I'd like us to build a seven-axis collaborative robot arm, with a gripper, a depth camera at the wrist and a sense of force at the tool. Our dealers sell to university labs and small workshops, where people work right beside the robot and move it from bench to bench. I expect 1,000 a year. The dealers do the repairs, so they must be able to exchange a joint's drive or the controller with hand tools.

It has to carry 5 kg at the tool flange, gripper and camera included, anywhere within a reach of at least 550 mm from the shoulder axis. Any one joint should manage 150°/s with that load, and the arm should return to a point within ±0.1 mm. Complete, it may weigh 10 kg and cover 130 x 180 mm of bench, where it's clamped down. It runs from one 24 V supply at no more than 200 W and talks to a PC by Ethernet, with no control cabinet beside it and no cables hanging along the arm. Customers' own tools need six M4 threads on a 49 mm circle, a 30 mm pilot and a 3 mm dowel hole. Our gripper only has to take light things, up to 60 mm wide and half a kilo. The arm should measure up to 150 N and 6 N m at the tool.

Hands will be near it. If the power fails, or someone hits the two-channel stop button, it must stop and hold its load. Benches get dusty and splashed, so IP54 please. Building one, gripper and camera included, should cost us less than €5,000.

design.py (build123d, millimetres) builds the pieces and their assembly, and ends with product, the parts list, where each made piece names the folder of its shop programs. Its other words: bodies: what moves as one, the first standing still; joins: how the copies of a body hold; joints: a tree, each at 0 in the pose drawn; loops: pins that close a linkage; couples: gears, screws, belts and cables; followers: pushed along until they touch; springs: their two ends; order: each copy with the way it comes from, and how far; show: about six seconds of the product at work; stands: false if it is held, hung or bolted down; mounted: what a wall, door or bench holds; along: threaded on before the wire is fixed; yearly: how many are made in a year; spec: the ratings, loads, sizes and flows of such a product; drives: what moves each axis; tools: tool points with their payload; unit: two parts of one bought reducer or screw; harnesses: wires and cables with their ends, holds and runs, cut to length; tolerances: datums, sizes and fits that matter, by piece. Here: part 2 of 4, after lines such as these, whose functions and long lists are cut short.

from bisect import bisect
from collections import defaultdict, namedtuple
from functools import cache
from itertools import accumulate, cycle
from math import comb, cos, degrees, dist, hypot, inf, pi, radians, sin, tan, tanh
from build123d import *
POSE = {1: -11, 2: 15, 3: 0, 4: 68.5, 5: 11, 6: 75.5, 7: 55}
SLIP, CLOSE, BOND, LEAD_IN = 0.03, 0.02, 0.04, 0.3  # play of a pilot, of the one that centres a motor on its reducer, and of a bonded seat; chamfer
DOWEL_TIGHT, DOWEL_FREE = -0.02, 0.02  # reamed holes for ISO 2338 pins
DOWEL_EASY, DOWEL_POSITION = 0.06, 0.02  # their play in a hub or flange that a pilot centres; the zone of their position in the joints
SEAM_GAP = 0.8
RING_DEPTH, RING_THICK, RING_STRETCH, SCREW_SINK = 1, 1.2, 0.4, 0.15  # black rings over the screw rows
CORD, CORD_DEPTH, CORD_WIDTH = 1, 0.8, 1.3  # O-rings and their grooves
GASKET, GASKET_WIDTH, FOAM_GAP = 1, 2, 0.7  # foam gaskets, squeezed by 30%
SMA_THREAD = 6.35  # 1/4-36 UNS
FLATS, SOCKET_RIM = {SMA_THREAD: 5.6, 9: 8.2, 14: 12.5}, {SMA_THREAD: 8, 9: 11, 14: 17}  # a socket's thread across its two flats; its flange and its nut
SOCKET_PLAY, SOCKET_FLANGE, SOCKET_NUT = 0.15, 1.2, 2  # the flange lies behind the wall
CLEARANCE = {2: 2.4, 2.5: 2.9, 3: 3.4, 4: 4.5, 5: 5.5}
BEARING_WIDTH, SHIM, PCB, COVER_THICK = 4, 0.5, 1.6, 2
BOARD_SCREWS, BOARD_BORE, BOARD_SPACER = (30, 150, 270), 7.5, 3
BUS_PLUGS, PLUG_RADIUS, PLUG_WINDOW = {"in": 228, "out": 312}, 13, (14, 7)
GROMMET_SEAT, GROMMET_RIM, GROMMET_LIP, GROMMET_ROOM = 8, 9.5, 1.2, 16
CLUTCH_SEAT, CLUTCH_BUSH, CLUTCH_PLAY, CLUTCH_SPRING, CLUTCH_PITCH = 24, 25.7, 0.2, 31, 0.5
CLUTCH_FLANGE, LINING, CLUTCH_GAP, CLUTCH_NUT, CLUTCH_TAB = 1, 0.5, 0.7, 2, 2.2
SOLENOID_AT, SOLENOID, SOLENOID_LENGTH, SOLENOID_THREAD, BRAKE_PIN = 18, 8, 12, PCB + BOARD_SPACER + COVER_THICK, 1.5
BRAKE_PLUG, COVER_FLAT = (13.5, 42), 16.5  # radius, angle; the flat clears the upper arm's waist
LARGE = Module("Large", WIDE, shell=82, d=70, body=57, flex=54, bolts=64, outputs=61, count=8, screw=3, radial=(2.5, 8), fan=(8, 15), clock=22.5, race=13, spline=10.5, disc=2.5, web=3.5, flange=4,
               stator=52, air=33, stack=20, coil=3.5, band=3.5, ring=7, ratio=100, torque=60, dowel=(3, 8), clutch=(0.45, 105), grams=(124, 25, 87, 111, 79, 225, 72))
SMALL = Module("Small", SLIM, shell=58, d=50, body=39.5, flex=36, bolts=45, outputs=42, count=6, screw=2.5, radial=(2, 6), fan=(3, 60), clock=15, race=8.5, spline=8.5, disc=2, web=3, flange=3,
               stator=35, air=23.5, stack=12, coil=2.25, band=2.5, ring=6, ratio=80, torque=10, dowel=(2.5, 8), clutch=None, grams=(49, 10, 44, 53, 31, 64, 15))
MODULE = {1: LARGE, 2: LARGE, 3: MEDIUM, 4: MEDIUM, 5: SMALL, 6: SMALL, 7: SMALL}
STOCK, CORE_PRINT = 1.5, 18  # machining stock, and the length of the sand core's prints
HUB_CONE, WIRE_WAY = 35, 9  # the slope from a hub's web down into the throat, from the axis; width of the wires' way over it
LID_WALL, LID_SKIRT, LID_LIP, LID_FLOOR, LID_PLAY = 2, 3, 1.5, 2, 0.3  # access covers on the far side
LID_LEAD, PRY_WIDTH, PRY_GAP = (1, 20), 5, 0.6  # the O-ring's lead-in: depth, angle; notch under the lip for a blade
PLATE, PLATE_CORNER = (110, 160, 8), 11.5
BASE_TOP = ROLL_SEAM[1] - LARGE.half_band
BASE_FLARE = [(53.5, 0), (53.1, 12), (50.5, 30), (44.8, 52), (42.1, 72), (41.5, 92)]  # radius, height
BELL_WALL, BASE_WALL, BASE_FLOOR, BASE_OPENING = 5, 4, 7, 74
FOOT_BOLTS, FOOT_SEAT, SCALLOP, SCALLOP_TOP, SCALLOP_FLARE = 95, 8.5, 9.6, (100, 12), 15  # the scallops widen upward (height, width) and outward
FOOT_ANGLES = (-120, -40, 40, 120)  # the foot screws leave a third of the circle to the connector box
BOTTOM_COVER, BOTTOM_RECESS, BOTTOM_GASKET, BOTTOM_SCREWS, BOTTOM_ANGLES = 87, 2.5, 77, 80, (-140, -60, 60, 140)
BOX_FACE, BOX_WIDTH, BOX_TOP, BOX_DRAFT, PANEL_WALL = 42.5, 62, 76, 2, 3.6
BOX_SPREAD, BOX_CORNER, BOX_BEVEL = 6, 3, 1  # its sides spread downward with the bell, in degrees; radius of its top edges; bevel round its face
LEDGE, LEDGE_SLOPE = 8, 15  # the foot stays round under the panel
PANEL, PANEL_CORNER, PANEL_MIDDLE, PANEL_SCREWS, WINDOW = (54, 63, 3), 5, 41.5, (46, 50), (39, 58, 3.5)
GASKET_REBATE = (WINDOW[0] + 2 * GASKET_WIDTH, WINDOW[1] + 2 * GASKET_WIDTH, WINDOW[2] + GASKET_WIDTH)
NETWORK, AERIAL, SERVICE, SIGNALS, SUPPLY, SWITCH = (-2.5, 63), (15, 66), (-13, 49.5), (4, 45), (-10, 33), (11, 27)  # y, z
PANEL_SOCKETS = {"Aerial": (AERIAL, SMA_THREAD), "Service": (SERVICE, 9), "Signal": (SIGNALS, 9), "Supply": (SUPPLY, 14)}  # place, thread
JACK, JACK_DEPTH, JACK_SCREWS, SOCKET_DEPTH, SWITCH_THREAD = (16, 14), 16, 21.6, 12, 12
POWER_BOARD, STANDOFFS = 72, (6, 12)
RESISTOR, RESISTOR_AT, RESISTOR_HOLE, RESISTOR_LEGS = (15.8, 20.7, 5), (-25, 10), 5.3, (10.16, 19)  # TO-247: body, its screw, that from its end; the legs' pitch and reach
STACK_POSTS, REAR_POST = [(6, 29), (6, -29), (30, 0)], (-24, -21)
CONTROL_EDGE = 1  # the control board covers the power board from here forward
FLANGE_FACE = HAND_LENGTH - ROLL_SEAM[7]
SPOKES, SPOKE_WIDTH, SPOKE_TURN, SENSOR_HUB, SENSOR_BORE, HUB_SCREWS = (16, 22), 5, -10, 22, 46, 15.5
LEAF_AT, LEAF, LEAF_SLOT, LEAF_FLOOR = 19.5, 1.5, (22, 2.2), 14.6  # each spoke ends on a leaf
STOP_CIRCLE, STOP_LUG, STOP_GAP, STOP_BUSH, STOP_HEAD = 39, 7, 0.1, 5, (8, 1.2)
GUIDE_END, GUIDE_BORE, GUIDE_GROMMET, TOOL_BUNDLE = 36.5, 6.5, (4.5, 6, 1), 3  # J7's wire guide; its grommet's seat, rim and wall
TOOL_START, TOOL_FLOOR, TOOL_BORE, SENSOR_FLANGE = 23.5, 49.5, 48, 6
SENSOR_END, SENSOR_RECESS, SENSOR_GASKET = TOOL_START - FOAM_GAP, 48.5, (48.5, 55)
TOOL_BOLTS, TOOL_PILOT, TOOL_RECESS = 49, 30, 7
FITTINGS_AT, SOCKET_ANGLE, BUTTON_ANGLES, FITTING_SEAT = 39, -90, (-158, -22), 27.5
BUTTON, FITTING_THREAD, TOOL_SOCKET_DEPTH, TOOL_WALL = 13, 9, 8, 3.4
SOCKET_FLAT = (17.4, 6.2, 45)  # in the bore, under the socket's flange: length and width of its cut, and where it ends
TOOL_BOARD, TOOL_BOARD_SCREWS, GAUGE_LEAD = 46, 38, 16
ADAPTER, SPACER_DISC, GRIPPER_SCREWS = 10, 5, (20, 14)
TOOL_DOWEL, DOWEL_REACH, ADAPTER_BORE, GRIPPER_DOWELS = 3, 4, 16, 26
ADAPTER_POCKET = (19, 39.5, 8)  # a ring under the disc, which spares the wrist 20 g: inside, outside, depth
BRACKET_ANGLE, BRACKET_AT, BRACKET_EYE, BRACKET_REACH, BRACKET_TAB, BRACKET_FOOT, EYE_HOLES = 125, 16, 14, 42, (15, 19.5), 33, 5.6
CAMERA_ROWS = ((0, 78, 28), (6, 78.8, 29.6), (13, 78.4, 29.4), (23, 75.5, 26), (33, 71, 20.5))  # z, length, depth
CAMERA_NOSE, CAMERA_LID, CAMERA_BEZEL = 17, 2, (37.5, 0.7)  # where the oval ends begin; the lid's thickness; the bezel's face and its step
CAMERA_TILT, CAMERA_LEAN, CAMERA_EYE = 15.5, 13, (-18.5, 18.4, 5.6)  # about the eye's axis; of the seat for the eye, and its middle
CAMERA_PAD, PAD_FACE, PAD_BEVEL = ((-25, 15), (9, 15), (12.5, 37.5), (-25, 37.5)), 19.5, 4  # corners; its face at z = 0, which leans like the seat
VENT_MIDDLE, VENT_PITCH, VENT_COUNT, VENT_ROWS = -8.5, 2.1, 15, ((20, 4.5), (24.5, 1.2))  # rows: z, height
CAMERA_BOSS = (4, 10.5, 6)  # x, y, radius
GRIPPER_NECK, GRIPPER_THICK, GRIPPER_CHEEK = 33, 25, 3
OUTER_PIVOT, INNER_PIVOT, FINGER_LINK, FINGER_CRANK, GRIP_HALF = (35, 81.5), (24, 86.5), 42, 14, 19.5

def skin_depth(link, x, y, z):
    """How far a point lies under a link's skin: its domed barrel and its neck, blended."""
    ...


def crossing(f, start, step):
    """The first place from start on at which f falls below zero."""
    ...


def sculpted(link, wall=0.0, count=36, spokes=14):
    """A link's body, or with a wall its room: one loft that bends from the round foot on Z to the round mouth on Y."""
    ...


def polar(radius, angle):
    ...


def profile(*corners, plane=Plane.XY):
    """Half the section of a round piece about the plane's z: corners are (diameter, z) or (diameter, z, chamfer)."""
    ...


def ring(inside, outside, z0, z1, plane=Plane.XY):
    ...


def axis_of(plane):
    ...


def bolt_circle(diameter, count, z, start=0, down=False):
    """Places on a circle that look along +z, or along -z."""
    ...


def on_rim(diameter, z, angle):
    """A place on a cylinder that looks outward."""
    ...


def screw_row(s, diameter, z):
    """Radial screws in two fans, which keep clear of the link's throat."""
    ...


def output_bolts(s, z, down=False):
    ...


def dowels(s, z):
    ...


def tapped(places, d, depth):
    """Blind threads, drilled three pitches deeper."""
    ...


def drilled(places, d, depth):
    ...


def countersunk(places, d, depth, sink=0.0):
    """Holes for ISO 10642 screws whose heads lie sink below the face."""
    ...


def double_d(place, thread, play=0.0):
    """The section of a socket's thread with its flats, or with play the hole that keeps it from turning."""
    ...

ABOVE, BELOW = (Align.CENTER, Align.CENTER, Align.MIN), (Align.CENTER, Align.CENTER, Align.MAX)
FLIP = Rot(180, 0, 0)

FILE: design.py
def make_disc_spring(s):
    """As fitted, on the flat of its curve: the inner edge presses the washer, the outer edge the nut."""
    bore, t = CLUTCH_SEAT + CLUTCH_PLAY, s.clutch[0]
    with BuildPart() as p:
        revolve(profile((bore, 0), (bore + 1, 0), (CLUTCH_SPRING, CLUTCH_GAP - t), (CLUTCH_SPRING, CLUTCH_GAP), (CLUTCH_SPRING - 1, CLUTCH_GAP), (bore, t)))
    return p.part


def make_brake_nut():
    """A ring nut with two holes for a pin spanner."""
    with BuildPart() as p:
        revolve(ring(CLUTCH_SEAT, CLUTCH_SPRING + 0.6, 0, CLUTCH_NUT))
        drilled(bolt_circle(28, 2, CLUTCH_NUT), 1.5, CLUTCH_NUT)
    return p.part


def make_drive_board(c):
    """Seen from its plugs; the encoder chips are on the underside."""
    with BuildPart() as p:
        with BuildSketch():
            Circle(c.board / 2)
            Circle(BOARD_BORE / 2, mode=Mode.SUBTRACT)
            with Locations(*[polar(c.screws, a) for a in BOARD_SCREWS]):
                Circle(1.1, mode=Mode.SUBTRACT)
            if c.brake:
                with Locations((-SOLENOID_AT - SOLENOID / 2, 0)):
                    SlotCenterToCenter(SOLENOID, SOLENOID + 0.8, mode=Mode.SUBTRACT)
        extrude(amount=PCB)
    return p.part


def make_module_cover(c):
    with BuildPart() as p:
        with BuildSketch():
            Circle(c.rear / 2 + 0.75)
            Circle(GROMMET_SEAT / 2, mode=Mode.SUBTRACT)
            with Locations(*[polar(c.screws, a) for a in BOARD_SCREWS]):
                Circle(CLEARANCE[2] / 2, mode=Mode.SUBTRACT)
            with Locations(*[Rot(0, 0, a + 90) * Pos(0, -PLUG_RADIUS) for a in BUS_PLUGS.values()]):
                RectangleRounded(*PLUG_WINDOW, 1, mode=Mode.SUBTRACT)
            if c.brake:
                with Locations((SOLENOID_AT, 0)):
                    Circle(SOLENOID / 2, mode=Mode.SUBTRACT)
                with Locations(Rot(0, 0, BRAKE_PLUG[1]) * Pos(BRAKE_PLUG[0], 0)):
                    RectangleRounded(6, 6, 1, mode=Mode.SUBTRACT)
                split(bisect_by=Plane.XZ.offset(-COVER_FLAT))
        extrude(amount=COVER_THICK)
    return p.part


# ---- Bands and rings at the seams ----

def make_stop_band(s):
    """Half of the bright band: bonded on one of the reducer's rings, it stops the housing that sits there."""
    with BuildPart() as p:
        revolve(profile((s.d + BOND, -s.band, LEAD_IN), (s.shell, -s.band), (s.shell, 0, LEAD_IN), (s.d + BOND, 0)))
    return p.part


def grommet_web(s):
    """The corners of the web that is bolted on a pitch joint's flange, with the seat of its grommet."""
    top = s.web_top
    return [(s.d, s.output_face), (GROMMET_ROOM, s.output_face), (GROMMET_ROOM, top - COVER_THICK), (GROMMET_SEAT, top - COVER_THICK), (GROMMET_SEAT, top)]


def make_grommet_plate(s):
    """Screwed on a roll joint's flange, over its dowels: it holds the wires' grommet or guide."""
    with BuildPart() as p:
        with BuildSketch():
            Circle(s.rim / 2)
            Circle(GROMMET_SEAT / 2, mode=Mode.SUBTRACT)
        extrude(amount=COVER_THICK)
        drilled(output_bolts(s, COVER_THICK), CLEARANCE[s.screw], COVER_THICK)
        drilled(dowels(s, COVER_THICK), s.dowel[0] + 0.3, COVER_THICK)
    return p.part


def make_black_ring(s):
    d = s.shell - 2 * RING_DEPTH
    with BuildPart() as p:
        revolve(profile((d - RING_STRETCH, 0), (d + 2 * RING_THICK, 0, 0.2), (d + 2 * RING_THICK, s.ring, 0.2), (d - RING_STRETCH, s.ring)))
    return p.part


def socket_end(s, plane, depth=None):
    """Machines the end of a housing: the H7 seat, the rebate for the black ring and the row of radial screws."""
    rebate, depth = s.shell - 2 * RING_DEPTH, depth or s.socket + 2
    revolve(profile((0, 1), (s.d + 3, 1), (s.d, -0.5), (s.d, -depth), (0, -depth), plane=plane), axis_of(plane), mode=Mode.SUBTRACT)
    revolve(ring(rebate, s.shell + 3, -s.ring, 1, plane), axis_of(plane), mode=Mode.SUBTRACT)
    countersunk([plane.location * at for at in screw_row(s, rebate, -s.ring / 2)], s.radial[0], 8, SCREW_SINK)


# ---- Cast links ----

def foot_plane(link):
    return Plane((0, 0, -link.length), (1, 0, 0), (0, 0, -1))


def mouth_plane(link):
    return Plane((0, link.mouth, 0), (1, 0, 0), (0, 1, 0))


def hub_plane(link):
    """Where the module that drives a waisted housing has its z = 0."""
    return Plane((0, link.mouth + SEAM_GAP, 0), (1, 0, 0), (0, -1, 0))


def socket_core(s, plane):
    """Narrows a sand core for the thick wall of a seat, and adds its print."""
    bore = s.d - 2 * STOCK
    revolve(profile((0, 1), (s.shell - 2, 1), (s.shell - 2, -s.socket - (s.shell - s.d) / 2), (bore - 1, 1 - s.socket), (0, 1 - s.socket), plane=plane), axis_of(plane), mode=Mode.SUBTRACT)
    revolve(ring(0, bore, -s.socket - 1, CORE_PRINT, plane), axis_of(plane))


def head_core(link):
    with BuildPart() as p:
        add(sculpted(link, link.wall))
        socket_core(link.foot, foot_plane(link))
        socket_core(link.head, mouth_plane(link))
    return p.part


def make_head_housing(link):
    """Links 1, 3 and 5: the foot sits on a roll joint's circular spline, the domed head holds a pitch module."""
    with BuildPart() as p:
        add(sculpted(link))
        add(head_core(link), mode=Mode.SUBTRACT)
        socket_end(link.foot, foot_plane(link))
        socket_end(link.head, mouth_plane(link))
    return p.part


def hub_crown(link):
    return link.mouth + SEAM_GAP - link.back


def waist_core(link):
    """It leaves a cone round the circular spline, a rim for the cover's O-ring, and between them a way for the wires into the neck."""
    s, hub = link.head, hub_plane(link)
    floor, back, rim = s.output_face - STOCK, s.web_top + 1, s.web_top + lid_edge(link) - LID_SKIRT
    ledge = s.shell - 2 * link.wall + 1
    with BuildPart() as p:
        add(sculpted(link, link.wall))
        socket_core(link.foot, foot_plane(link))
        revolve(profile((0, 0), (ledge + 2 * back * tan(radians(HUB_CONE)), 0), (ledge, back), (0, back), plane=hub), axis_of(hub), mode=Mode.SUBTRACT)
        revolve(profile((0, rim), (s.well + 3, rim), (s.well + 15, rim + 6), (0, rim + 6), plane=hub), axis_of(hub), mode=Mode.SUBTRACT)
        revolve(ring(0, s.d - 2 * STOCK, -CORE_PRINT, floor, hub), axis_of(hub))
        revolve(ring(0, s.well - 2 * STOCK, back + 2, hub_crown(link) + CORE_PRINT, hub), axis_of(hub))
        with BuildSketch(hub.offset(s.web_top)):
            with Locations((0, -(s.well + WIRE_WAY) / 2 + 2)):
                RectangleRounded(WIRE_WAY, WIRE_WAY, 1)
        extrude(amount=1.5, taper=-30)
    return p.part


def make_waist_housing(link):
    """Links 2, 4 and 6: the hub sits on a pitch joint's circular spline and is bolted to it, the tube holds a roll module."""
    s, hub = link.head, hub_plane(link)
    back, (lead, angle) = s.web_top, LID_LEAD
    mouth, top = back + lid_edge(link), hub_crown(link) + 1
    with BuildPart() as p:
        add(sculpted(link))
        add(waist_core(link), mode=Mode.SUBTRACT)
        socket_end(link.foot, foot_plane(link))
        revolve(profile((0, SEAM_GAP - 1), (s.d + 3, SEAM_GAP - 1), (s.d, SEAM_GAP + 0.5), *grommet_web(s), (s.well, back),
                        (s.well, mouth - lead), (s.well + 2 * (top - mouth + lead) * tan(radians(angle)), top), (0, top), plane=hub), axis_of(hub), mode=Mode.SUBTRACT)
        with BuildSketch(hub.offset(mouth - LID_LIP)):
            with Locations((0, (s.well - 1) / 2)):
                SlotOverall(PRY_WIDTH + 1, PRY_WIDTH, rotation=90)
        extrude(amount=top - mouth + LID_LIP, mode=Mode.SUBTRACT)
        drilled([hub.location * at for at in output_bolts(s, back)], CLEARANCE[s.screw], s.web)
        drilled([hub.location * at for at in dowels(s, back)], s.dowel[0] + DOWEL_EASY, s.web)
        drilled([hub.location * at for at in bolt_circle(2 * s.lid_screws, 2, back)], 2.5, s.web)
    return p.part


def crown_height(link, radius):
    """The height of a hub's skin over its web."""
    return round(hub_plane(link).origin.Y - link.head.web_top - crossing(lambda y: skin_depth(link, 0, y, radius), link.back + link.edge, -1), 2)


def lid_edge(link):
    """The height of an access cover's rim over the web."""
    return round(crown_height(link, (link.head.well - LID_PLAY) / 2), 1)


def make_access_cover(link):
    """Carries the hub's crown on over the flange screws, with an O-ring under its lip."""
    s = link.head
    r, top, flat = (s.well - LID_PLAY) / 2, hub_crown(link) - s.web_top, s.shell / 2 - link.edge
    edge, draft = lid_edge(link), tan(radians(1.5))
    foot, boss = edge - LID_SKIRT, top - s.lid_screws ** 2 / (2 * link.crown) - LID_WALL / 2
    lip, seat = edge - LID_LIP, s.well / 2 - CORD_DEPTH
    rim, cove = (r - LID_LIP * draft, edge), (seat - 1.6, crown_height(link, seat - 1.6) - LID_WALL + 0.2)
    with BuildPart() as p:
        with BuildSketch(Plane.XZ):
            with BuildLine():
                crown = TangentArc((0, top), (flat, crown_height(link, flat)), tangent=(1, 0))
                TangentArc(crown @ 1, rim, tangent=crown % 1)
                Polyline(rim, (r, lip), (seat, lip), (seat - (lip - foot) * draft, foot), (seat - 1.4, foot), cove)
                TangentArc((0, top - LID_WALL), cove, tangent=(1, 0))
                Line((0, top - LID_WALL), (0, top))
            make_face()
        revolve()
        with Locations((0, -seat - 0.05, lip)):
            Box(PRY_WIDTH, 2, PRY_GAP, align=(Align.CENTER, Align.MAX, Align.MIN), mode=Mode.SUBTRACT)
        with PolarLocations(s.lid_screws, 2):
            Cone(3.8, 3.8 + boss * draft, boss, rotation=(0, 0, 90), align=ABOVE)
            Cylinder(CLEARANCE[2.5] / 2, LID_FLOOR, align=ABOVE, mode=Mode.SUBTRACT)
            with Locations((0, 0, LID_FLOOR)):
                Cone(2.5, 2.5 + top * draft, top, rotation=(0, 0, 90), align=ABOVE, mode=Mode.SUBTRACT)
    return p.part


# ---- Base and controller ----

PANEL_PLANE = Plane((-BOX_FACE, 0, 0), (0, -1, 0), (-1, 0, 0))  # its x is the base's -y, its y the height


def on_panel(spot, z=PANEL[2]):
    return Pos(-spot[0], spot[1], z)


def panel_screws(z):
    return [Pos(x * PANEL_SCREWS[0] / 2, PANEL_MIDDLE + y * PANEL_SCREWS[1] / 2, z) for x in (-1, 1) for y in (-1, 1)]


def jack_screws():
    return [on_panel(NETWORK) * Pos(x * JACK_SCREWS / 2, 0) for x in (-1, 1)]


def foot_screws(z):
    """Each place has its x outward."""
    return [Rot(0, 0, a) * Pos(FOOT_BOLTS / 2, 0, z) for a in FOOT_ANGLES]


def bottom_screws(z):
    return [Pos(*polar(BOTTOM_SCREWS / 2, a), z) * FLIP for a in BOTTOM_ANGLES]


def make_mounting_plate():
    with BuildPart() as p:
        with BuildSketch() as outline:
            Rectangle(*PLATE[:2])
            chamfer(outline.vertices(), PLATE_CORNER)
        extrude(amount=PLATE[2])
        drilled(foot_screws(PLATE[2]), 5, PLATE[2])
    return p.part


def flare(wall):
    """Half the section of the base's bell."""
    curve, top = [(r - wall, z) for r, z in BASE_FLARE], (LARGE.shell / 2 - wall, BASE_TOP)
    with BuildSketch(Plane.XZ) as bell:
        with BuildLine():
            Spline(*curve, tangents=[(-0.02, 1), Vector(top) - Vector(curve[-1])])
            Polyline(curve[-1], top, (0, BASE_TOP), (0, 0), curve[0])
        make_face()
    return bell.sketch


def box_sections(face, width, z0, z1):
    """The room in the connector box at two heights, with its draft."""
    lean = (z1 - z0) * tan(radians(0.8))
    return [Pos(-face / 2, 0, z) * Face(w.fillet_2d(2, w.vertices())) for z, w in ((z0, Wire.make_rect(face + 2 * lean, width + 2 * lean)), (z1, Wire.make_rect(face, width)))]


def scallop(reach=20):
    """The recess over a foot screw, open to the outside."""
    with BuildPart() as p:
        for z, width in ((FOOT_SEAT, SCALLOP), SCALLOP_TOP):
            x, y = polar(width / 2, 90 + SCALLOP_FLARE)
            mouth = y + (reach - x) * tan(radians(SCALLOP_FLARE))
            with BuildSketch(Plane((FOOT_BOLTS / 2, 0, z))):
                with BuildLine():
                    ThreePointArc((x, y), (-width / 2, 0), (x, -y))
                    Polyline((x, -y), (reach, -mouth), (reach, mouth), (x, y))
                make_face()
        loft(ruled=True)
    return p.part


def box_outline(depth, inset):
    """The connector box's section at a depth behind its face; it runs on below the foot."""
    half, top = BOX_WIDTH / 2 - inset, BOX_TOP - inset
    foot = half + (top + 1) * tan(radians(BOX_SPREAD))
    with BuildSketch(PANEL_PLANE.offset(-depth), mode=Mode.PRIVATE) as outline:
        Polygon((-foot, -1), (foot, -1), (half, top), (-half, top), align=None)
        fillet(outline.vertices().group_by(Axis.Y)[-1], BOX_CORNER - inset)
    return outline.sketch


def base_body():
    """The base as cast, without its core. The box and the ledge are drawn from the die along x."""
    reach, root = BOX_FACE / 2, -BOX_FACE - BOX_BEVEL
    with BuildPart() as p:
        revolve(flare(0))
        with BuildSketch(Plane.XZ):
            Polygon((root, LEDGE), (root, BOX_TOP), (root - reach, BOX_TOP), (root - reach, LEDGE - reach * tan(radians(LEDGE_SLOPE))), align=None)
        extrude(amount=BOX_WIDTH, both=True, mode=Mode.SUBTRACT)
        loft([box_outline(-BOX_BEVEL, 2 * BOX_BEVEL), box_outline(BOX_BEVEL, 0), box_outline(BOX_BEVEL + reach, -reach * tan(radians(BOX_DRAFT)))], ruled=True)
        split(bisect_by=Plane.XY)
        recess = scallop()
        with Locations(*[Rot(0, 0, a) for a in FOOT_ANGLES]):
            add(recess, mode=Mode.SUBTRACT)
    return p.part


def base_core():
    with BuildPart() as p:
        revolve(flare(BELL_WALL))
        loft(box_sections(BOX_FACE, WINDOW[0], BASE_FLOOR + 5, BOX_TOP - BASE_WALL))
        split(bisect_by=PANEL_PLANE.offset(-PANEL_WALL), keep=Keep.BOTTOM)
        Cylinder(BASE_FLARE[0][0], BASE_FLOOR, align=ABOVE, mode=Mode.SUBTRACT)
        with Locations(*foot_screws(0)):
            Cone(SCALLOP / 2 + BASE_WALL + 0.5, SCALLOP / 2 + BASE_WALL, BASE_FLARE[-1][1], align=ABOVE, mode=Mode.SUBTRACT)
        with BuildSketch(PANEL_PLANE.offset(-STOCK)):
            with Locations((0, PANEL_MIDDLE)):
                RectangleRounded(WINDOW[0] - 2 * STOCK, WINDOW[1] - 2 * STOCK, 4)
        extrude(amount=-BASE_WALL - 1)
        revolve(ring(0, BASE_OPENING - 2 * STOCK, 0, BASE_FLOOR + 1))
        revolve(ring(0, BOTTOM_COVER - 2 * STOCK, -CORE_PRINT, BOTTOM_RECESS - STOCK))
        socket_core(LARGE, Plane.XY.offset(BASE_TOP))
    return p.part

def make_base():
    with BuildPart() as p:
        add(base_body())
        add(base_core(), mode=Mode.SUBTRACT)
        socket_end(LARGE, Plane.XY.offset(BASE_TOP))
        with BuildSketch(PANEL_PLANE):
            with Locations((0, LEDGE)):
                Rectangle(2 * BOX_WIDTH, BOX_TOP, align=(Align.CENTER, Align.MIN))
        extrude(amount=BOX_FACE, mode=Mode.SUBTRACT)
        with BuildSketch(PANEL_PLANE):
            with Locations((0, PANEL_MIDDLE)):
                RectangleRounded(*WINDOW)
        extrude(amount=-BASE_WALL - 2, mode=Mode.SUBTRACT)
        with BuildSketch(PANEL_PLANE):
            with Locations((0, PANEL_MIDDLE)):
                RectangleRounded(*GASKET_REBATE)
        extrude(amount=-FOAM_GAP, mode=Mode.SUBTRACT)
        tapped([PANEL_PLANE.location * at for at in panel_screws(0)], 2.5, 6)
        revolve(profile((0, 0), (BOTTOM_COVER + 0.4, 0), (BOTTOM_COVER + 0.4, BOTTOM_RECESS), (BOTTOM_GASKET, BOTTOM_RECESS), (BOTTOM_GASKET, BOTTOM_RECESS + FOAM_GAP), (BASE_OPENING, BOTTOM_RECESS + FOAM_GAP), (BASE_OPENING, BASE_FLOOR + 1), (0, BASE_FLOOR + 1)), mode=Mode.SUBTRACT)
        drilled(foot_screws(FOOT_SEAT), CLEARANCE[5], FOOT_SEAT)
        drilled(bottom_screws(BOTTOM_RECESS), 2.5, BASE_FLOOR - BOTTOM_RECESS)
    return p.part


def make_bottom_cover():
    """Carries the controller."""
    with BuildPart() as p:
        with BuildSketch():
            Circle(BOTTOM_COVER / 2)
        extrude(amount=BOTTOM_RECESS)
        countersunk(bottom_screws(0) + [Pos(*at) * FLIP for at in (*STACK_POSTS, REAR_POST)], 2.5, BOTTOM_RECESS)
        countersunk([Pos(*RESISTOR_AT) * FLIP], 3, BOTTOM_RECESS)
    return p.part


def make_bottom_gasket():
    """Lies in a rebate of the base, inside the cover's screws, so that the cover lands on metal."""
    with BuildPart() as p:
        revolve(ring(BASE_OPENING, BOTTOM_GASKET, 0, GASKET))
    return p.part


def make_braking_resistor():
    """About its screw."""
    (width, length, thick), (pitch, reach) = RESISTOR, RESISTOR_LEGS
    with BuildPart() as p:
        with Locations((0, RESISTOR_HOLE - length / 2)):
            Box(width, length, thick, align=ABOVE)
        drilled([Pos(0, 0, thick)], 3.6, thick)
        with Locations((0, -reach - 0.3, 2)), GridLocations(pitch, 0, 2, 1):
            for size in ((5, 0.6), (0.6, STANDOFFS[0] - 2)):
                Box(1.1, *size, align=(Align.CENTER, Align.MIN, Align.MIN))
    return p.part


def make_panel():
    with BuildPart() as p:
        with BuildSketch():
            with Locations((0, PANEL_MIDDLE)):
                RectangleRounded(*PANEL[:2], PANEL_CORNER)
            with Locations(on_panel(NETWORK, 0)):
                RectangleRounded(JACK[0] + 0.6, JACK[1] + 0.6, 0.5, mode=Mode.SUBTRACT)
        extrude(amount=PANEL[2])
        for spot, thread in PANEL_SOCKETS.values():
            extrude(double_d(on_panel(spot), thread, SOCKET_PLAY), amount=-PANEL[2], mode=Mode.SUBTRACT)
        drilled([on_panel(SWITCH)], SWITCH_THREAD, PANEL[2])
        countersunk(panel_screws(PANEL[2]), 2.5, PANEL[2])
        countersunk(jack_screws(), 2, PANEL[2])
    return p.part


def make_panel_gasket():
    """Lies in the window's rebate, so that the panel lands on metal."""
    with BuildPart() as p:
        with BuildSketch():
            RectangleRounded(*GASKET_REBATE)
            RectangleRounded(*WINDOW, mode=Mode.SUBTRACT)
        extrude(amount=GASKET)
    return p.part


def make_power_board():
    with BuildPart() as p:
        with BuildSketch():
            Circle(POWER_BOARD / 2)
            with Locations(*STACK_POSTS, REAR_POST):
                Circle(1.35, mode=Mode.SUBTRACT)
            with Locations(RESISTOR_AT):
                Circle(4, mode=Mode.SUBTRACT)
        extrude(amount=PCB)
    return p.part


def make_control_board():
    with BuildPart() as p:
        with BuildSketch():
            Circle(POWER_BOARD / 2)
            split(bisect_by=Plane.YZ.offset(CONTROL_EDGE))
            with Locations(*STACK_POSTS):
                Circle(1.35, mode=Mode.SUBTRACT)
        extrude(amount=PCB)
    return p.part


def make_standoff(length, stud=0, thread=2.5, flats=5):
    """A hexagon nut or standoff: tapped through, or tapped below with a stud on top."""
    with BuildPart() as p:
        with BuildSketch():
            RegularPolygon(flats / 2, 6, major_radius=False)
        extrude(amount=length)
        if stud:
            Cylinder(thread / 2, length + stud, align=ABOVE)
        drilled([FLIP], thread, length - 2 * bool(stud))
    return p.part


def make_round_socket(thread, bore, wall=PANEL[2], depth=SOCKET_DEPTH):
    """A push-pull socket that comes through its wall from behind, clocked by two flats; z = 0 is under its nut."""
    rim, back = SOCKET_RIM[thread], -wall - SOCKET_FLANGE
    with BuildPart() as p:
        revolve(profile((0, -depth), (thread - 2, -depth), (thread - 2, 2 - depth), (thread, 2 - depth, 0.4), (thread, back), (rim, back), (rim, -wall), (0, -wall)))
        extrude(double_d(Pos(0, 0, -wall), thread), amount=wall + SOCKET_NUT)
        drilled([Pos(0, 0, SOCKET_NUT)], bore, 7)
    return p.part


def make_ring_nut(thread):
    """With two slots for its key."""
    with BuildPart() as p:
        revolve(profile((thread, 0), (SOCKET_RIM[thread], 0), (SOCKET_RIM[thread], SOCKET_NUT, 0.5), (thread, SOCKET_NUT)))
        with Locations((0, 0, SOCKET_NUT)):
            Box(2 * thread, 1.2, 0.5, align=BELOW, mode=Mode.SUBTRACT)
    return p.part


def make_push_button(thread, rim, depth):
    with BuildPart() as p:
        revolve(profile((0, -depth), (thread, -depth, 0.5), (thread, 0), (rim, 0), (rim, 1.3, 0.4), (rim - 2.5, 1.3), (rim - 2.5, 1.8, 0.3), (0, 1.8)))
    return p.part


def make_aerial_socket():
    """SMA, clocked like the other sockets."""
    rim, back = SOCKET_RIM[SMA_THREAD], -PANEL[2] - SOCKET_FLANGE
    with BuildPart() as p:
        revolve(profile((0, -7), (3, -7), (3, back), (rim, back), (rim, -PANEL[2]), (0, -PANEL[2])))
        extrude(double_d(Pos(0, 0, -PANEL[2]), SMA_THREAD), amount=PANEL[2] + 8)
        drilled([Pos(0, 0, 8)], 4.6, 2)
    return p.part


def make_network_socket():
    """RJ45, with a flange behind the panel."""
    with BuildPart() as p:
        Box(*JACK, JACK_DEPTH, align=BELOW)
        with Locations((0, 0, -PANEL[2])):
            Box(JACK_SCREWS + 4, 6, 4, align=BELOW)
        Box(11.7, 8, 13, align=BELOW, mode=Mode.SUBTRACT)
        drilled([Pos(x * JACK_SCREWS / 2, 0, -PANEL[2]) for x in (-1, 1)], 2, 4)
    return p.part


def make_network_plug():
    """The screened RJ45 body and its latch guard."""
    with BuildPart() as p:
        with Locations((0, 0, -13)):
            Box(11.7, 8, 18, align=ABOVE)
        with BuildSketch(Plane.YZ):
            with Locations((1, 9)):
                RectangleRounded(11, 9, 2.5)
        extrude(amount=6.5, both=True)
    return p.part


def make_boot(root, tip, length):
    """A plug's strain relief."""
    with BuildPart() as p:
        revolve(profile((0, 0), (root, 0), (root, length / 4), (tip, length, 0.4), (0, length)))
    return p.part


def make_round_plug(nose, d, length):
    """A straight push-pull plug with a chequered sleeve and a cable nut with two flats; z = 0 is the socket's mouth."""
    sleeve = 0.58 * length
    with BuildPart() as p:
        revolve(profile((0, -7), (nose, -7, LEAD_IN), (nose, 0), (d, 0, 0.5), (d, sleeve, 0.5), (d - 2, sleeve), (d - 2, sleeve + 2), (d - 0.5, sleeve + 2), (d - 0.5, length, 1), (0, length)))
        for k in range(1, 6):
            revolve(ring(d - 0.8, d + 1, k * sleeve / 6 - 0.3, k * sleeve / 6 + 0.3), mode=Mode.SUBTRACT)
        with PolarLocations(d / 2, 12, 15):
            Box(0.6, 0.6, sleeve, align=ABOVE, mode=Mode.SUBTRACT)
        with Locations((0, 0, length)), PolarLocations(d / 2, 2):
            Box(2, d, length - sleeve - 2, align=BELOW, mode=Mode.SUBTRACT)
    return p.part


def make_service_cap():
    with BuildPart() as p:
        revolve(profile((0, -6), (6, -6, LEAD_IN), (6, 0), (10, 0), (10, 9, 0.6), (0, 9)))
    return p.part


def make_angled_plug(nose, d, length, leg):
    """Its cable leaves toward -x."""
    with BuildPart() as p:
        revolve(profile((0, -7), (nose, -7, LEAD_IN), (nose, 0), (d, 0, LEAD_IN), (d, length / 2), (d - 1, length / 2), (d - 1, length / 2 + 1), (d + 0.6, length / 2 + 1), (d + 0.6, length - 2), (d + 1.6, length - 2), (d + 1.6, length, 0.6), (0, length)))
        with BuildSketch(Plane.YZ):
            with Locations((0, length - 7)):
                Circle(3.5)
        extrude(amount=-leg)
    return p.part


# ---- Tool end ----

BRACKET_TURN, SPOKE_FRAME = Rot(0, 0, BRACKET_ANGLE) * Pos(0, 0, BRACKET_AT), Rot(0, 0, SPOKE_TURN)
TOOL_MOUTH = SPOKE_FRAME * Pos(0, 0, TOOL_START) * FLIP


def bracket_screws(x):
    return [Pos(x, y, 0) * Rot(0, 90, 0) for y in (-4, 4)]


def eye_holes(y):
    """On the bracket: four places that look along +y, the two that are used first."""
    eye = Pos(BRACKET_REACH, y, 0) * Rot(0, -CAMERA_TILT, 0)
    return [eye * Pos(u * EYE_HOLES / 2, 0, v * EYE_HOLES / 2) * Rot(-90, 0, 0) for u in (-1, 1) for v in (-1, 1)]


def stops(z):
    return bolt_circle(STOP_CIRCLE, 4, z, SPOKE_TURN + 45)


def make_wire_guide():
    """Turns with J7's grommet plate and reaches through the force sensor without touching it, so that the bus twists over its whole length and winds nothing up on the measuring side."""
    foot, d, (seat, _, wall) = SMALL.output_face, GROMMET_SEAT - BOND, GUIDE_GROMMET
    with BuildPart() as p:
        revolve(profile((GUIDE_BORE, foot - 1.2, 0.8), (GROMMET_ROOM - 2, foot - 1.2), (GROMMET_ROOM - 2, foot), (d, foot), (d, GUIDE_END, LEAD_IN), (seat, GUIDE_END), (seat, GUIDE_END - wall), (GUIDE_BORE, GUIDE_END - wall)))
    return p.part


def stop_lugs(turn):
    with BuildSketch(mode=Mode.PRIVATE) as lugs:
        with PolarLocations((STOP_CIRCLE + STOP_LUG) / 2, 4, turn + 45):
            SlotCenterToCenter(STOP_LUG, STOP_LUG)
    return lugs.sketch


def sensor_recess():
    """Over the spokes, between the hub and the lugs."""
    with BuildSketch(mode=Mode.PRIVATE) as recess:
        Circle(SENSOR_RECESS / 2)
        add(stop_lugs(SPOKE_TURN), mode=Mode.SUBTRACT)
        fillet([v for v in recess.vertices() if hypot(v.X, v.Y) > SENSOR_BORE / 2 and abs(v.Y) > 1], 2.1)
        Circle(SENSOR_HUB / 2 + 0.25, mode=Mode.SUBTRACT)
    return recess.sketch


def sensor_blank():
    """The sensor body as turned: the hub's end and the stops' face are cut in one chucking."""
    s, bore, stop = SMALL, SENSOR_BORE, TOOL_START - STOP_GAP
    with BuildPart() as p:
        revolve(profile((bore, s.half_band), (s.shell, s.half_band), (s.shell, SENSOR_END, LEAD_IN), (bore, SENSOR_END), (bore, stop), (SENSOR_HUB - SLIP, stop), (SENSOR_HUB - SLIP, TOOL_START + 1, LEAD_IN),
                        (s.core.bore + 1, TOOL_START + 1, LEAD_IN), (s.core.bore + 1, SPOKES[0], LEAD_IN), (bore, SPOKES[0])))
        socket_end(s, Plane((0, 0, s.half_band), (1, 0, 0), (0, 0, -1)))
    return p.part


def make_sensor_body():
    """The force sensor's flexure: the rim sits on J7, four spokes with strain gauges carry the hub. The leaves give way along the spokes, so that a side force bends the other two."""
    with BuildPart() as p:
        add(sensor_blank())
        extrude(Pos(0, 0, SPOKES[1]) * sensor_recess(), amount=TOOL_START - SPOKES[1], dir=(0, 0, 1), mode=Mode.SUBTRACT)
        with BuildSketch(Plane(SPOKE_FRAME).offset(SPOKES[0])) as windows:
            Rectangle(2 * LEAF_AT, 2 * LEAF_AT)
            add(stop_lugs(0), mode=Mode.SUBTRACT)
            Circle(SENSOR_HUB / 2 + 0.5, mode=Mode.SUBTRACT)
            with PolarLocations(0, 2, angular_range=180):
                Rectangle(SENSOR_BORE, SPOKE_WIDTH, mode=Mode.SUBTRACT)
            fillet([v for v in windows.vertices() if min(abs(v.X), abs(v.Y)) < SPOKE_WIDTH or hypot(v.X, v.Y) > SENSOR_BORE / 2], 1.6)
        extrude(amount=SPOKES[1] - SPOKES[0], mode=Mode.SUBTRACT)
        with BuildSketch(Plane(SPOKE_FRAME).offset(SENSOR_END)):
            with PolarLocations(LEAF_AT + LEAF + LEAF_SLOT[1] / 2, 4):
                SlotOverall(*LEAF_SLOT, rotation=90)
        extrude(amount=LEAF_FLOOR - SENSOR_END, mode=Mode.SUBTRACT)
        drilled(bolt_circle(HUB_SCREWS, 4, TOOL_START + 1, 45), 3, TOOL_START + 1 - SPOKES[0])
        drilled(bolt_circle(HUB_SCREWS, 2, TOOL_START + 1, 90), TOOL_DOWEL + DOWEL_TIGHT, TOOL_START + 1 - SPOKES[0])
        drilled(stops(TOOL_START), 3, TOOL_START - SPOKES[0])
        tapped([BRACKET_TURN * at * Pos(-2, 0) for at in bracket_screws(SMALL.shell / 2)], 3, 5)
    return p.part


def make_stop_bush():
    """Its shank is longer than the flange is thick by the two gaps."""
    (head, thick), shank = STOP_HEAD, SENSOR_FLANGE + 2 * STOP_GAP
    with BuildPart() as p:
        revolve(profile((3.2, 0), (STOP_BUSH, 0, 0.1), (STOP_BUSH, shank), (head, shank), (head, shank + thick, 0.2), (3.2, shank + thick)))
    return p.part


def make_sensor_gasket():
    """Shuts the measuring gap, and is too soft to carry load past the spokes."""
    with BuildPart() as p:
        revolve(ring(*SENSOR_GASKET, 0, GASKET))
    return p.part


def make_gauge_foil():
    """Six full bridges on one foil: three on the spokes' faces, three on flaps that are folded down their flanks."""
    with BuildPart() as p:
        with BuildSketch():
            Circle(SENSOR_HUB / 2 + 2)
            with PolarLocations(0, 2, angular_range=180):
                Rectangle(2 * LEAF_AT, SPOKE_WIDTH - 0.6)
            Circle(SENSOR_HUB / 2 + 0.6, mode=Mode.SUBTRACT)
        extrude(amount=0.3)
        with Locations((0, 0, 0.3)), PolarLocations(SENSOR_HUB / 2 + 4, 4):
            Box(4, SPOKE_WIDTH + 0.6, 4.5, align=BELOW)
            with Locations((0, 0, -0.3)):
                Box(4, SPOKE_WIDTH, 4.5, align=BELOW, mode=Mode.SUBTRACT)
    return p.part


def make_sensor_flange():
    s, top = SMALL, TOOL_START + SENSOR_FLANGE
    with BuildPart() as p:
        revolve(profile((SENSOR_HUB, TOOL_START, LEAD_IN), (s.d - SLIP, TOOL_START), (s.d - SLIP, top, LEAD_IN), (s.core.bore + 1, top, 0.5), (s.core.bore + 1, TOOL_START + 1), (SENSOR_HUB, TOOL_START + 1)))
        drilled(bolt_circle(HUB_SCREWS, 4, top, 45), CLEARANCE[3], SENSOR_FLANGE)
        drilled(bolt_circle(HUB_SCREWS, 2, top, 90), TOOL_DOWEL + DOWEL_EASY, SENSOR_FLANGE)
        drilled([SPOKE_FRAME * Pos(0, GAUGE_LEAD, top)], 7, SENSOR_FLANGE)
        drilled(stops(top), STOP_BUSH + 0.6, SENSOR_FLANGE)
        tapped([SPOKE_FRAME * at for at in screw_row(s, s.d, TOOL_START + s.ring / 2)], s.radial[0], 4)
    return p.part


def fitting(angle):
    return on_rim(2 * FITTING_SEAT, FITTINGS_AT, angle)


def tool_dowel(z):
    return Pos(-TOOL_BOLTS / 2, 0, z)


def socket_flat():
    length, width, end = SOCKET_FLAT
    with BuildSketch(Plane(Rot(0, 0, SOCKET_ANGLE) * Pos(FITTING_SEAT - TOOL_WALL - width / 2, 0, end)), mode=Mode.PRIVATE) as cut:
        SlotOverall(length, width, rotation=90)
    return cut.sketch


def make_tool_housing():
    """The shoulder in its bore lands on the sensor flange."""
    s = SMALL
    with BuildPart() as p:
        revolve(profile((TOOL_BORE, TOOL_START), (s.shell, TOOL_START), (s.shell, FLANGE_FACE, LEAD_IN), (TOOL_PILOT, FLANGE_FACE, LEAD_IN), (TOOL_PILOT, FLANGE_FACE - TOOL_RECESS), (0, FLANGE_FACE - TOOL_RECESS), (0, TOOL_FLOOR), (TOOL_BORE, TOOL_FLOOR)))
        socket_end(s, Plane(TOOL_MOUTH), SENSOR_FLANGE)
        drilled([tool_dowel(FLANGE_FACE)], TOOL_DOWEL + DOWEL_FREE, DOWEL_REACH + 1)
        drilled([tool_dowel(FLANGE_FACE)], TOOL_DOWEL - 0.2, DOWEL_REACH + 2)
        tapped(bolt_circle(TOOL_BOLTS, 6, FLANGE_FACE, 30), 4, 5.5)
        tapped(bolt_circle(TOOL_BOARD_SCREWS, 2, TOOL_FLOOR, down=True), 2, 4.5)
        for angle, rim in ((SOCKET_ANGLE, SOCKET_RIM[FITTING_THREAD]), *((a, BUTTON) for a in BUTTON_ANGLES)):
            drilled([fitting(angle) * Pos(0, 0, 2)], rim + 0.5, 2)
        drilled([fitting(angle) for angle in BUTTON_ANGLES], FITTING_THREAD, 5)
        extrude(socket_flat(), amount=TOOL_START - SOCKET_FLAT[2], mode=Mode.SUBTRACT)
        extrude(double_d(fitting(SOCKET_ANGLE), FITTING_THREAD, SOCKET_PLAY), amount=-TOOL_WALL, mode=Mode.SUBTRACT)
    return p.part


def make_tool_board():
    with BuildPart() as p:
        with BuildSketch():
            Circle(TOOL_BOARD / 2)
            with PolarLocations(TOOL_BOARD_SCREWS / 2, 2):
                Circle(1.1, mode=Mode.SUBTRACT)
        extrude(amount=PCB)
    return p.part


def disc_screws(z):
    return [Pos(*polar(TOOL_BOLTS / 2, a), z) for a in (60, 120, 240, 300)]


def tool_adapter_blank():
    d = SMALL.shell
    with BuildPart() as p:
        revolve(profile((ADAPTER_BORE, -2), (TOOL_PILOT - SLIP, -2, 0.5), (TOOL_PILOT - SLIP, 0), (d, 0, LEAD_IN), (d, ADAPTER, LEAD_IN), (ADAPTER_BORE, ADAPTER, 0.5)))
    return p.part


def make_tool_adapter():
    """On the tool face: six M4 on 49, pilot 30. One dowel runs through it, from the tool face into the disc."""
    inside, outside, depth = ADAPTER_POCKET
    with BuildPart() as p:
        add(tool_adapter_blank())
        revolve(ring(inside, outside, ADAPTER - depth, ADAPTER), mode=Mode.SUBTRACT)
        with Locations(*bolt_circle(TOOL_BOLTS, 6, ADAPTER, 30)):
            CounterBoreHole(CLEARANCE[4] / 2, 3.7, 4.4, ADAPTER)
        drilled(disc_screws(ADAPTER), 3, ADAPTER)
        drilled([tool_dowel(ADAPTER)], TOOL_DOWEL + DOWEL_TIGHT, ADAPTER)
    return p.part


def gripper_screws():
    return [Pos(x * GRIPPER_SCREWS[0] / 2, y * GRIPPER_SCREWS[1] / 2) * FLIP for x in (-1, 1) for y in (-1, 1)]


def gripper_dowels(z):
    return bolt_circle(GRIPPER_DOWELS, 2, z)


def make_gripper_disc():
    d = SMALL.shell + 1
    with BuildPart() as p:
        revolve(profile((10, -2), (ADAPTER_BORE - SLIP, -2, 0.5), (ADAPTER_BORE - SLIP, 0), (d, 0, 0.5), (d, SPACER_DISC, 0.5), (10, SPACER_DISC)))
        countersunk(disc_screws(SPACER_DISC) + gripper_screws(), 3, SPACER_DISC)
        drilled([tool_dowel(SPACER_DISC)], TOOL_DOWEL + DOWEL_FREE, SPACER_DISC)
        drilled(gripper_dowels(SPACER_DISC), TOOL_DOWEL + DOWEL_TIGHT, SPACER_DISC)
    return p.part


def make_camera_bracket():
    """A saddle on the sensor's rim, and an eye whose four holes give the camera its tilt."""
    near, far = BRACKET_TAB
    with BuildPart() as p:
        with BuildSketch() as plan:
            Polygon((24, 8), (24, -far), (BRACKET_REACH, -far), (BRACKET_REACH, -near), (BRACKET_FOOT, -near), (BRACKET_FOOT, 8), align=None)
            fillet(plan.vertices().sort_by_distance((BRACKET_FOOT, -near))[0], 3)
            Circle(SMALL.shell / 2, mode=Mode.SUBTRACT)
        extrude(amount=BRACKET_EYE / 2, both=True)
        with BuildSketch(Plane.XZ.offset(near)):
            with Locations((BRACKET_REACH, 0)):
                Circle(BRACKET_EYE / 2)
        extrude(amount=far - near)
        drilled(eye_holes(-near), CLEARANCE[2.5], far - near)
        drilled([at * Pos(-2, 0) for at in bracket_screws(BRACKET_FOOT)], CLEARANCE[3], 6)
    return p.part


CAMERA_SEAT = Pos(*CAMERA_EYE) * Rot(CAMERA_LEAN, 0, 0)
PAD_PLANE = Plane(Pos(0, PAD_FACE, 0) * Rot(90 + CAMERA_LEAN, 0, 0))  # its z runs into the camera


def camera_holes():
    return [CAMERA_SEAT * Pos(-EYE_HOLES / 2, 0, v * EYE_HOLES / 2) * Rot(-90, 0, 0) for v in (-1, 1)]


def camera_outline(z, length, depth, inset=0.0):
    """Two straight sides between oval ends."""
    with BuildSketch(Plane.XY.offset(z), mode=Mode.PRIVATE) as outline:
        with Locations((CAMERA_NOSE, 0)):
            Ellipse(length / 2 - CAMERA_NOSE - inset, depth / 2 - inset, rotation=180)
        split(bisect_by=Plane.YZ.offset(CAMERA_NOSE))
        mirror(about=Plane.YZ)
        Rectangle(2 * CAMERA_NOSE, depth - 2 * inset)
    return outline.sketch


def pad_outline(depth, spread):
    """The vented pad's section at a depth under its face."""
    with BuildSketch(PAD_PLANE.offset(depth), mode=Mode.PRIVATE) as outline:
        Polygon(*[(x + u * spread, z - v * spread) for (x, z), u, v in zip(CAMERA_PAD, (-1, 1, 1, -1), (1, 1, 0, 0))], align=None)
        fillet(outline.vertices().group_by(Axis.Y)[0], PAD_BEVEL + spread)
    return outline.sketch


def make_camera():
    """A depth camera: its case swells under the lid and tapers to the bezel round the lenses."""
    (seam, length, depth), (face, step), (x, y, radius) = CAMERA_ROWS[-1], CAMERA_BEZEL, CAMERA_BOSS
    with BuildPart() as p:
        loft([camera_outline(*row) for row in CAMERA_ROWS])
        loft([camera_outline(seam, length, depth, step), camera_outline(face, length, depth, 1.5 * step)])
        fillet(p.edges().group_by(Axis.Z)[-1], step)
        loft([pad_outline(0, 0), pad_outline(PAD_BEVEL, PAD_BEVEL)])
        with BuildSketch(Plane.XZ.offset(-PAD_FACE)):
            for z, height in VENT_ROWS:
                with Locations((VENT_MIDDLE, z)), GridLocations(VENT_PITCH, 0, VENT_COUNT, 1):
                    Rectangle(1.1, height)
        extrude(amount=PAD_FACE / 2, mode=Mode.SUBTRACT)
        with Locations((x, y, 0.5)):
            Cylinder(radius, CAMERA_PAD[0][1] - 3, rotation=(0, 0, -90), align=ABOVE)
        with Locations(CAMERA_SEAT * Rot(-90, 0, 0)):
            Cylinder(EYE_HOLES + 0.4, 7, align=BELOW)
        split(bisect_by=Plane.XY)
        drilled(camera_holes(), 2.5, 5)
        drilled([Pos(x, 0, face) for x in (-24, -9, 11, 24)], 9, 1)  # lenses
        with BuildSketch(Plane.XZ.offset(CAMERA_ROWS[1][2] / 2 + 1)):  # USB-C socket
            with Locations((10, 9)):
                SlotOverall(8.4, 2.6)
        extrude(amount=-7.2, mode=Mode.SUBTRACT)
    return p.part


def make_camera_lid():
    with BuildPart() as p:
        extrude(camera_outline(*CAMERA_ROWS[0]), amount=CAMERA_LID, dir=(0, 0, -1))
        fillet(p.edges().group_by(Axis.Z)[0], 1.5)
    return p.part


# ---- Gripper: a linear servo pushes a crosshead, whose slots turn two parallelograms; z = 0 is its foot

def bar(a, b, width):
    """A link's outline in the gripper's plane."""
    with BuildSketch(Plane.XZ) as outline:
        SlotCenterPoint(((a[0] + b[0]) / 2, (a[1] + b[1]) / 2), b, width)
    return outline.sketch


def pins(spots, d, length, mode=Mode.ADD):
    with Locations(*[(x, 0, z) for x, z in spots]):
        Cylinder(d / 2, length, rotation=(90, 0, 0), mode=mode)


def make_gripper_case():
    half, inside = GRIPPER_NECK / 2, GRIPPER_THICK - 2 * GRIPPER_CHEEK
    with BuildPart() as p:
        with BuildSketch(Plane.XZ):
            with BuildLine():
                Polyline((0, 0), (half, 0), (half, 50))
                TangentArc((half, 50), (30, 70), tangent=(0, 1))
                ThreePointArc((30, 70), (39.5, 80), (33, 90))
                Polyline((33, 90), (22, 92), (12, 93), (9, 97), (0, 97))
                mirror(about=Plane.YZ)
            make_face()
        extrude(amount=GRIPPER_THICK / 2, both=True)
        with Locations((0, 0, 75)):
            Box(100, inside, 30, align=ABOVE, mode=Mode.SUBTRACT)
        drilled([Pos(0, 0, 75)], 6.1, 32)
        pins([(side * x, z) for x, z in (OUTER_PIVOT, INNER_PIVOT) for side in (-1, 1)], 3.06, GRIPPER_THICK, Mode.SUBTRACT)
        drilled(gripper_screws(), 3, 6)
        drilled(gripper_dowels(DOWEL_REACH + 0.5), TOOL_DOWEL + DOWEL_FREE, DOWEL_REACH + 0.5)
        with Locations((0, 0, 97)), GridLocations(7.75, 0, 3, 1):  # slits in the cheeks' front edge
            Box(1.2, GRIPPER_THICK, 11, mode=Mode.SUBTRACT)
        with BuildSketch(*[Plane.XZ.offset(side * GRIPPER_THICK / 2) for side in (-1, 1)]):  # sunk screws in the cheeks
            with Locations((0, 73.5)), GridLocations(60, 0, 2, 1):
                Circle(1.4)
        extrude(amount=0.8, both=True, mode=Mode.SUBTRACT)
        drilled([Pos(3.5 - half, -GRIPPER_THICK / 2, 51) * Rot(90, 0, 0)], 3.6, 0.8)
        drilled([Rot(0, 0, a) * Pos(x + 2, y, z) * Rot(0, 90, 0) for a in (0, 180) for x, z in ((17.5, 56), (20.5, 62.5)) for y in (-7, 7)], 3, 4)  # and in the shoulders
        for side in (-1, 1):
            with BuildSketch(Plane.YZ.offset(side * half)):  # side covers with four screws each
                with Locations((0, 26)):
                    Rectangle(inside + 1, 47)
                    Rectangle(inside + 0.4, 46.4, mode=Mode.SUBTRACT)
                    with GridLocations(14, 40, 2, 2):
                        Circle(1.6)
                        Circle(1.2, mode=Mode.SUBTRACT)
            extrude(amount=0.4, both=True, mode=Mode.SUBTRACT)
        drilled([GRIPPER_SOCKET], 6, 7)
    return p.part


GRIPPER_SOCKET = on_rim(GRIPPER_NECK, 21, 0)


def make_gripper_rod():
    with BuildPart() as p:
        with Locations((0, 0, INNER_PIVOT[1])):
            Box(29, 8, 7)
            Cylinder(3, 36, align=BELOW)
        for side in (-1, 1):
            x = INNER_PIVOT[0] - FINGER_CRANK
            extrude(bar((side * (x - 0.5), INNER_PIVOT[1]), (side * (x + 2), INNER_PIVOT[1]), 3.06), amount=4, both=True, mode=Mode.SUBTRACT)
    return p.part


def make_inner_link():
    """A bell crank about its pivot."""
    with BuildPart() as p:
        extrude(bar((0, 0), (0, FINGER_LINK), 6), amount=9.3, both=True)
        extrude(bar((0, 0), (-FINGER_CRANK, 0), 6), amount=7, both=True)
        with Locations((-FINGER_CRANK, 0, 0)):
            Box(20, 8.2, 10, mode=Mode.SUBTRACT)
        with Locations((0, 0, FINGER_LINK)):
            Box(10, 12.2, 22, mode=Mode.SUBTRACT)
        pins([(0, 0)], 3, GRIPPER_THICK + 0.6)
        pins([(0, FINGER_LINK)], 3, 19.2)
        pins([(-FINGER_CRANK, 0)], 3, 14)
    return p.part


def make_outer_link():
    with BuildPart() as p:
        extrude(bar((0, 0), (0, FINGER_LINK), 7), amount=9.3, both=True)
        pins([(0, 0)], 11, 18.6)
        with Locations((3.5, 0, 20)):
            Box(3, 11, 22, mode=Mode.SUBTRACT)
        drilled([on_rim(4, 18, 0)], 2, 0.6)  # a sunk screw in the recess
        with Locations((0, 0, FINGER_LINK)):
            Box(10, 12.2, 11, mode=Mode.SUBTRACT)
        pins([(0, 0)], 3, GRIPPER_THICK + 0.6)
        pins([(0, FINGER_LINK)], 3, 19.2)
    return p.part


def make_finger():
    """About the inner link's far pin."""
    heel = (OUTER_PIVOT[0] - INNER_PIVOT[0], OUTER_PIVOT[1] - INNER_PIVOT[1])
    with BuildPart() as p:
        extrude(bar((0, 0), heel, 7), amount=6, both=True)
        with Locations((GRIP_HALF - INNER_PIVOT[0], 0, 0)):
            Box(5, 12, 6, align=(Align.MIN, Align.CENTER, Align.MIN))
            with Locations((0, 0, 3.5)):
                Box(5, 20, 17.5, align=(Align.MIN, Align.CENTER, Align.MIN))
        pins([(0, 0), heel], 3.06, 12, Mode.SUBTRACT)
    return p.part


# ---- Where each copy sits, what it moves with, and the order of assembly ----

PLACES, BODIES, JOINS, ORDER = defaultdict(list), defaultdict(list), [], []
BODY = ["base", "shoulder", "upper arm", "elbow", "forearm", "wrist", "hand", "flange"]
FRONT, REAR = (0, 0, 1), (0, 0, -1)


def point(frame, *at):
    return [round(v, 4) for v in (frame * Pos(*at)).position]


def way(frame, *along):
    return [round(v, 7) for v in (frame * Pos(*along)).position - frame.position]


def at_z(z):
    return Pos(0, 0, z)


def put(piece, body, place):
    PLACES[piece].append(place)
    BODIES[body].append(copy := f"{piece}-{len(PLACES[piece])}")
    return copy


def fit(steps, piece, body, frame, places=(Pos(),), side=FRONT, travel=60, join=None):
    """One step of assembly: copies of a piece at places in a frame, brought from one side."""
    copies = [put(piece, body, frame * place) for place in places]
    steps.append({"put": copies, "from": way(frame, *side), "travel": travel})
    JOINS.extend([copy, *join] for copy in copies if join)
    return copies[0]


def stretch(steps, *rings):
    """Rubber rings are stretched over their seats; "opened" is the nearest word"""
    steps.append({"put": list(rings), "in_place": "opened"})


def fit_group(steps, name, parts, frame, side=FRONT, travel=110):
    steps += [{"group": name, "steps": parts}, {"put": [f"@{name}"], "from": way(frame, *side), "travel": travel}]


def fit_bearing(steps, number, place, side, shaft, seat, held):
    """shaft, seat: the body and the copy that each ring sits on; held: how, or None if it floats."""
    rings = [put(f"Bearing {number} {which} ring", body, place) for which, (body, _) in (("inner", shaft), ("outer", seat))]
    JOINS.extend([ring, on, how] for ring, (_, on), how in zip(rings, (shaft, seat), held) if how)
    steps.append({"put": rings, "from": way(place, *side), "travel": 50})

def fit_row(s, body, end):
    """The radial screws at a housing's end, with thread lock, and the black ring that is stretched over them."""
    for place in screw_row(s, s.shell - 2 * (RING_DEPTH + SCREW_SINK), -s.ring / 2):
        fit(ORDER, "Flat screw M{}x{}".format(*s.radial), body, end * place, travel=15)
    BLACK_RINGS.append(put(f"{s.name} black ring", body, end * at_z(-s.ring)))


def output_turn(k):
    """A pitch joint's output is clocked by its dowels, a roll joint's by its radial screws."""
    return Rot(0, 0, POSE[k] - MODULE[k].clock * (k % 2))
